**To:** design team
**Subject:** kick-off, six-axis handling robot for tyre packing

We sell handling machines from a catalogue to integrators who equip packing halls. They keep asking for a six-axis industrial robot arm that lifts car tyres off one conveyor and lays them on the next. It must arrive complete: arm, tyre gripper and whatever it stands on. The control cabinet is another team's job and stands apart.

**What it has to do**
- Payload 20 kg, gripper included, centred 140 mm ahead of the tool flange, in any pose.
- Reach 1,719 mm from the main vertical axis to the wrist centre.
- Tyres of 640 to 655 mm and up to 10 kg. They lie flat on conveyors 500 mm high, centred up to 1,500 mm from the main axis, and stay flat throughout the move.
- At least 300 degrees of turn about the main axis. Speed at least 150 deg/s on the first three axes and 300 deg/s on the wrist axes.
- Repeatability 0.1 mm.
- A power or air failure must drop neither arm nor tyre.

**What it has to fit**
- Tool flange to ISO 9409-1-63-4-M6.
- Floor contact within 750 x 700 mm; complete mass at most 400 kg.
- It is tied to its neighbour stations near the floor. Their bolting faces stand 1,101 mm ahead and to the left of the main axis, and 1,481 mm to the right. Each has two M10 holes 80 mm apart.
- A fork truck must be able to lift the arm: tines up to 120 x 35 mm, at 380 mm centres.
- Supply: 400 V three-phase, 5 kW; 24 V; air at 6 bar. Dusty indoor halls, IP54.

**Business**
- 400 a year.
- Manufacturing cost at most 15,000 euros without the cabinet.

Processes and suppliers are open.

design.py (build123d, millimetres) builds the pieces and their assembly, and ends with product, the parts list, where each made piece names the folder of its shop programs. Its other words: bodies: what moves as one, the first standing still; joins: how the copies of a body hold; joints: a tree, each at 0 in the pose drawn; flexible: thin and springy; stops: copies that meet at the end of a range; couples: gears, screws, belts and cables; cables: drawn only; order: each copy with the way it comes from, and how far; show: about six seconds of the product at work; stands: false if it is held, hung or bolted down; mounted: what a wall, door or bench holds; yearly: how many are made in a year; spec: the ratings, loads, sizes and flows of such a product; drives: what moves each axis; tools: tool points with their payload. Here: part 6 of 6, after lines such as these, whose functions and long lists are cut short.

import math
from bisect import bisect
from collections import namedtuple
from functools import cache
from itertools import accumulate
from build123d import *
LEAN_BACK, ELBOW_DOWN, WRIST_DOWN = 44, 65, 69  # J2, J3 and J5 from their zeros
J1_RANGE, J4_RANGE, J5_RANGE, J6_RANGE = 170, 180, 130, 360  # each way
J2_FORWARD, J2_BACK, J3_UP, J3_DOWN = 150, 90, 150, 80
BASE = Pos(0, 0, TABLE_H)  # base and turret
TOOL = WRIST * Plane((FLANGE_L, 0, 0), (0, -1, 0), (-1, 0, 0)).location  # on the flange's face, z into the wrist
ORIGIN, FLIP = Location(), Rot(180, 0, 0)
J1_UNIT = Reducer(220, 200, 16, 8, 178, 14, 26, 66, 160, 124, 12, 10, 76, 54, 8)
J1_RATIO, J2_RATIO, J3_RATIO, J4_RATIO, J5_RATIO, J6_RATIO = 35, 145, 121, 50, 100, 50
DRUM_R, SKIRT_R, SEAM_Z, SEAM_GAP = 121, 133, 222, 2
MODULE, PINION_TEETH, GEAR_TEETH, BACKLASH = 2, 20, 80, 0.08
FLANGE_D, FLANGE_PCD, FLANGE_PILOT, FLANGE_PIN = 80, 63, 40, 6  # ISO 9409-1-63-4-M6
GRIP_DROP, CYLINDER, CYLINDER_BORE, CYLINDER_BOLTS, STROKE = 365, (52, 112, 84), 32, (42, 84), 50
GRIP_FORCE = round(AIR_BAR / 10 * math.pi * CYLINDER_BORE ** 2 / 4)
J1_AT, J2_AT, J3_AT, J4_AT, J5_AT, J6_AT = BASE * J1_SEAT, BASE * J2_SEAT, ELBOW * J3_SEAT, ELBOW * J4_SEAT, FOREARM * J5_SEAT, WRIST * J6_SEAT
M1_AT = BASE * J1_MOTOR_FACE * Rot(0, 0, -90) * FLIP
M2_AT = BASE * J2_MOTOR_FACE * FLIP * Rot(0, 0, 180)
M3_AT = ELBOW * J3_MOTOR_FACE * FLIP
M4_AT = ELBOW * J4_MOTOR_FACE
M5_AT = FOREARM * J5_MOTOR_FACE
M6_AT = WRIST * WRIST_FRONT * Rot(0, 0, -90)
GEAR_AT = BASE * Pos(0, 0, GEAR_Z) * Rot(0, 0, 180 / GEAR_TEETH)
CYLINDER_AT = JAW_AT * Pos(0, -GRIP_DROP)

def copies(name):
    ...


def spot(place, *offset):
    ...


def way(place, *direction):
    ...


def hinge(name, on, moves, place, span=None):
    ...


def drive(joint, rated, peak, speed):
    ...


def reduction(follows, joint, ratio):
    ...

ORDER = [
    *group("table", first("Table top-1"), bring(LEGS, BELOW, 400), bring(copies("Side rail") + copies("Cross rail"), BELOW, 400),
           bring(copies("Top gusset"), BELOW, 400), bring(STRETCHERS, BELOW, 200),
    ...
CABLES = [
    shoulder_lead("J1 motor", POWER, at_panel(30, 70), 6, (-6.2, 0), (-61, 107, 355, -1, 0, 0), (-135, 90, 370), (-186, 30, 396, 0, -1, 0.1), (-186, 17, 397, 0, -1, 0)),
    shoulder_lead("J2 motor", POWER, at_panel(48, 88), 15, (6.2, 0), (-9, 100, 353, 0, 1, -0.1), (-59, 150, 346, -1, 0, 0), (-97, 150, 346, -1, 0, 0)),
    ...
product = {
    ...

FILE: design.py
    # Buffered stops meet 1 to 3 degrees beyond the ranges of J1, J2, J3 and J5; J4 and J6 have the controller's limits only.
    # The ranges are the bare arm's: the controller keeps the gripper off the arm.
    "joints": [
        hinge("J1", "frame", "turret", BASE * Pos(0, 0, SEAM_Z - J1_UNIT.flange), [-J1_RANGE, J1_RANGE]),
        hinge("J2", "turret", "lower arm", J2_AT, [-J2_FORWARD - LEAN_BACK, J2_BACK - LEAN_BACK]),
        hinge("J3", "lower arm", "elbow", J3_AT, [ELBOW_DOWN - J3_DOWN, ELBOW_DOWN + J3_UP]),
        hinge("J4", "elbow", "forearm", J4_AT, [-J4_RANGE, J4_RANGE]),
        hinge("J5", "forearm", "wrist", J5_AT, [WRIST_DOWN - J5_RANGE, WRIST_DOWN + J5_RANGE]),
        hinge("J6", "wrist", "flange", J6_AT, [-J6_RANGE, J6_RANGE]),
        {"name": "clamp", "type": "slide", "on": "flange", "moves": "clamp", "at": spot(CYLINDER_AT), "axis": way(CYLINDER_AT), "range": [0, STROKE]},
        hinge("J1 input", "turret", "J1 input", GEAR_AT), hinge("J1 rotor", "turret", "J1 rotor", M1_AT * FLIP),
        hinge("J2 rotor", "turret", "J2 rotor", M2_AT), hinge("J3 rotor", "elbow", "J3 rotor", M3_AT),
        hinge("J4 input", "elbow", "J4 input", J4_AT), hinge("J4 rotor", "elbow", "J4 rotor", M4_AT),
        hinge("J5 input", "forearm", "J5 input", J5_AT), hinge("J5 rotor", "forearm", "J5 rotor", M5_AT),
        hinge("J6 rotor", "wrist", "J6 rotor", M6_AT),
    ],
    "couples": [
        reduction("J1 input", "J1", -J1_RATIO),
        {"follows": "J1 rotor", "drive": "J1 input", "ratio": -GEAR_TEETH / PINION_TEETH, "between": ["Pinion-1", "Centre gear-1"]},
        reduction("J2 rotor", "J2", J2_RATIO), reduction("J3 rotor", "J3", -J3_RATIO), reduction("J4 input", "J4", -J4_RATIO),
        {"follows": "J4 rotor", "drive": "J4 input", "between": ["J4 motor pulley-1", "J4 reducer pulley-1"], "belt": "J4 belt-1"},
        reduction("J5 input", "J5", -J5_RATIO),
        {"follows": "J5 rotor", "drive": "J5 input", "between": ["J5 motor pulley-1", "J5 reducer pulley-1"], "belt": "J5 belt-1"},
        reduction("J6 rotor", "J6", -J6_RATIO),
    ],
    "drives": [drive("J1", 1000, 2450, 180), drive("J2", 1400, 3500, 180), drive("J3", 550, 1300, 190), drive("J4", 98, 245, 360), drive("J5", 52, 107, 360), drive("J6", 33, 73, 550),
               {"joint": "clamp", "by": ["Cylinder barrel-1", "Cylinder rod-1"], "rated": GRIP_FORCE, "peak": GRIP_FORCE, "speed": 200}],
    "stops": [{"joint": "clamp", "at": at, "between": ["Cylinder rod-1", "Cylinder barrel-1"]} for at in (0, STROKE)],
    # The 20 kg include the gripper, which leaves 11 kg for the load. J5's 52 N m allow the 20 kg at 155 mm from the flange in any pose.
    # This gripper holds its tyre further out, and works hanging: loaded, the controller keeps it within 30 degrees of plumb at rest,
    # and holds tilt and sideways acceleration together under 0.5 g, in a stop too. That asks J5's 52 N m at most. The load's inertia about J5 is
    # 6.5 kg m2, so J4 and J5 then gain speed at 120 degrees a second each second or less, which asks 14 N m more, of the 107 N m peak.
    # Only a power cut drops the brakes at speed. Those of J1 to J3 are no stronger than holding needs, so the tyre then asks 340 N of the grip's 483;
    # those of J4 and J5 may slip, at 150 N m, under the 490 and 191 N m that their reducers bear for a moment.
    "tools": [{"on": "Tool flange-1", "at": spot(TOOL), "payload_kg": 20}],
    "cables": CABLES,
    "order": ORDER,
    "show": [{"move": {"J2": -50, "J3": 36, "J5": 14}, "seconds": 1}, {"move": {"clamp": STROKE}, "seconds": 0.3},
             {"move": {"J1": 45, "J2": -32, "J3": 48, "J4": 10, "J5": -16, "J6": 45}, "seconds": 1.6},
             {"move": {"J1": 90, "J2": -62, "J3": 48, "J4": 0, "J5": 14, "J6": 90}, "seconds": 1.6}, {"move": {"clamp": 0}, "seconds": 0.3},
             {"move": {"J1": 50, "J2": -25, "J3": 40, "J4": 20, "J5": -15, "J6": 45}, "seconds": 0.9},
             {"move": dict.fromkeys(("J1", "J2", "J3", "J4", "J5", "J6"), 0), "seconds": 1}],
    "stands": False,
    "mounted": copies("Foot plate"),  # on four M12 floor anchors each, which belong to the site
    "spec": {"grams": 362000, "volts": 400, "watts": 5000, "ip": 54, "mates": [["Tool flange-1", f"PCD {FLANGE_PCD}"]]},
}
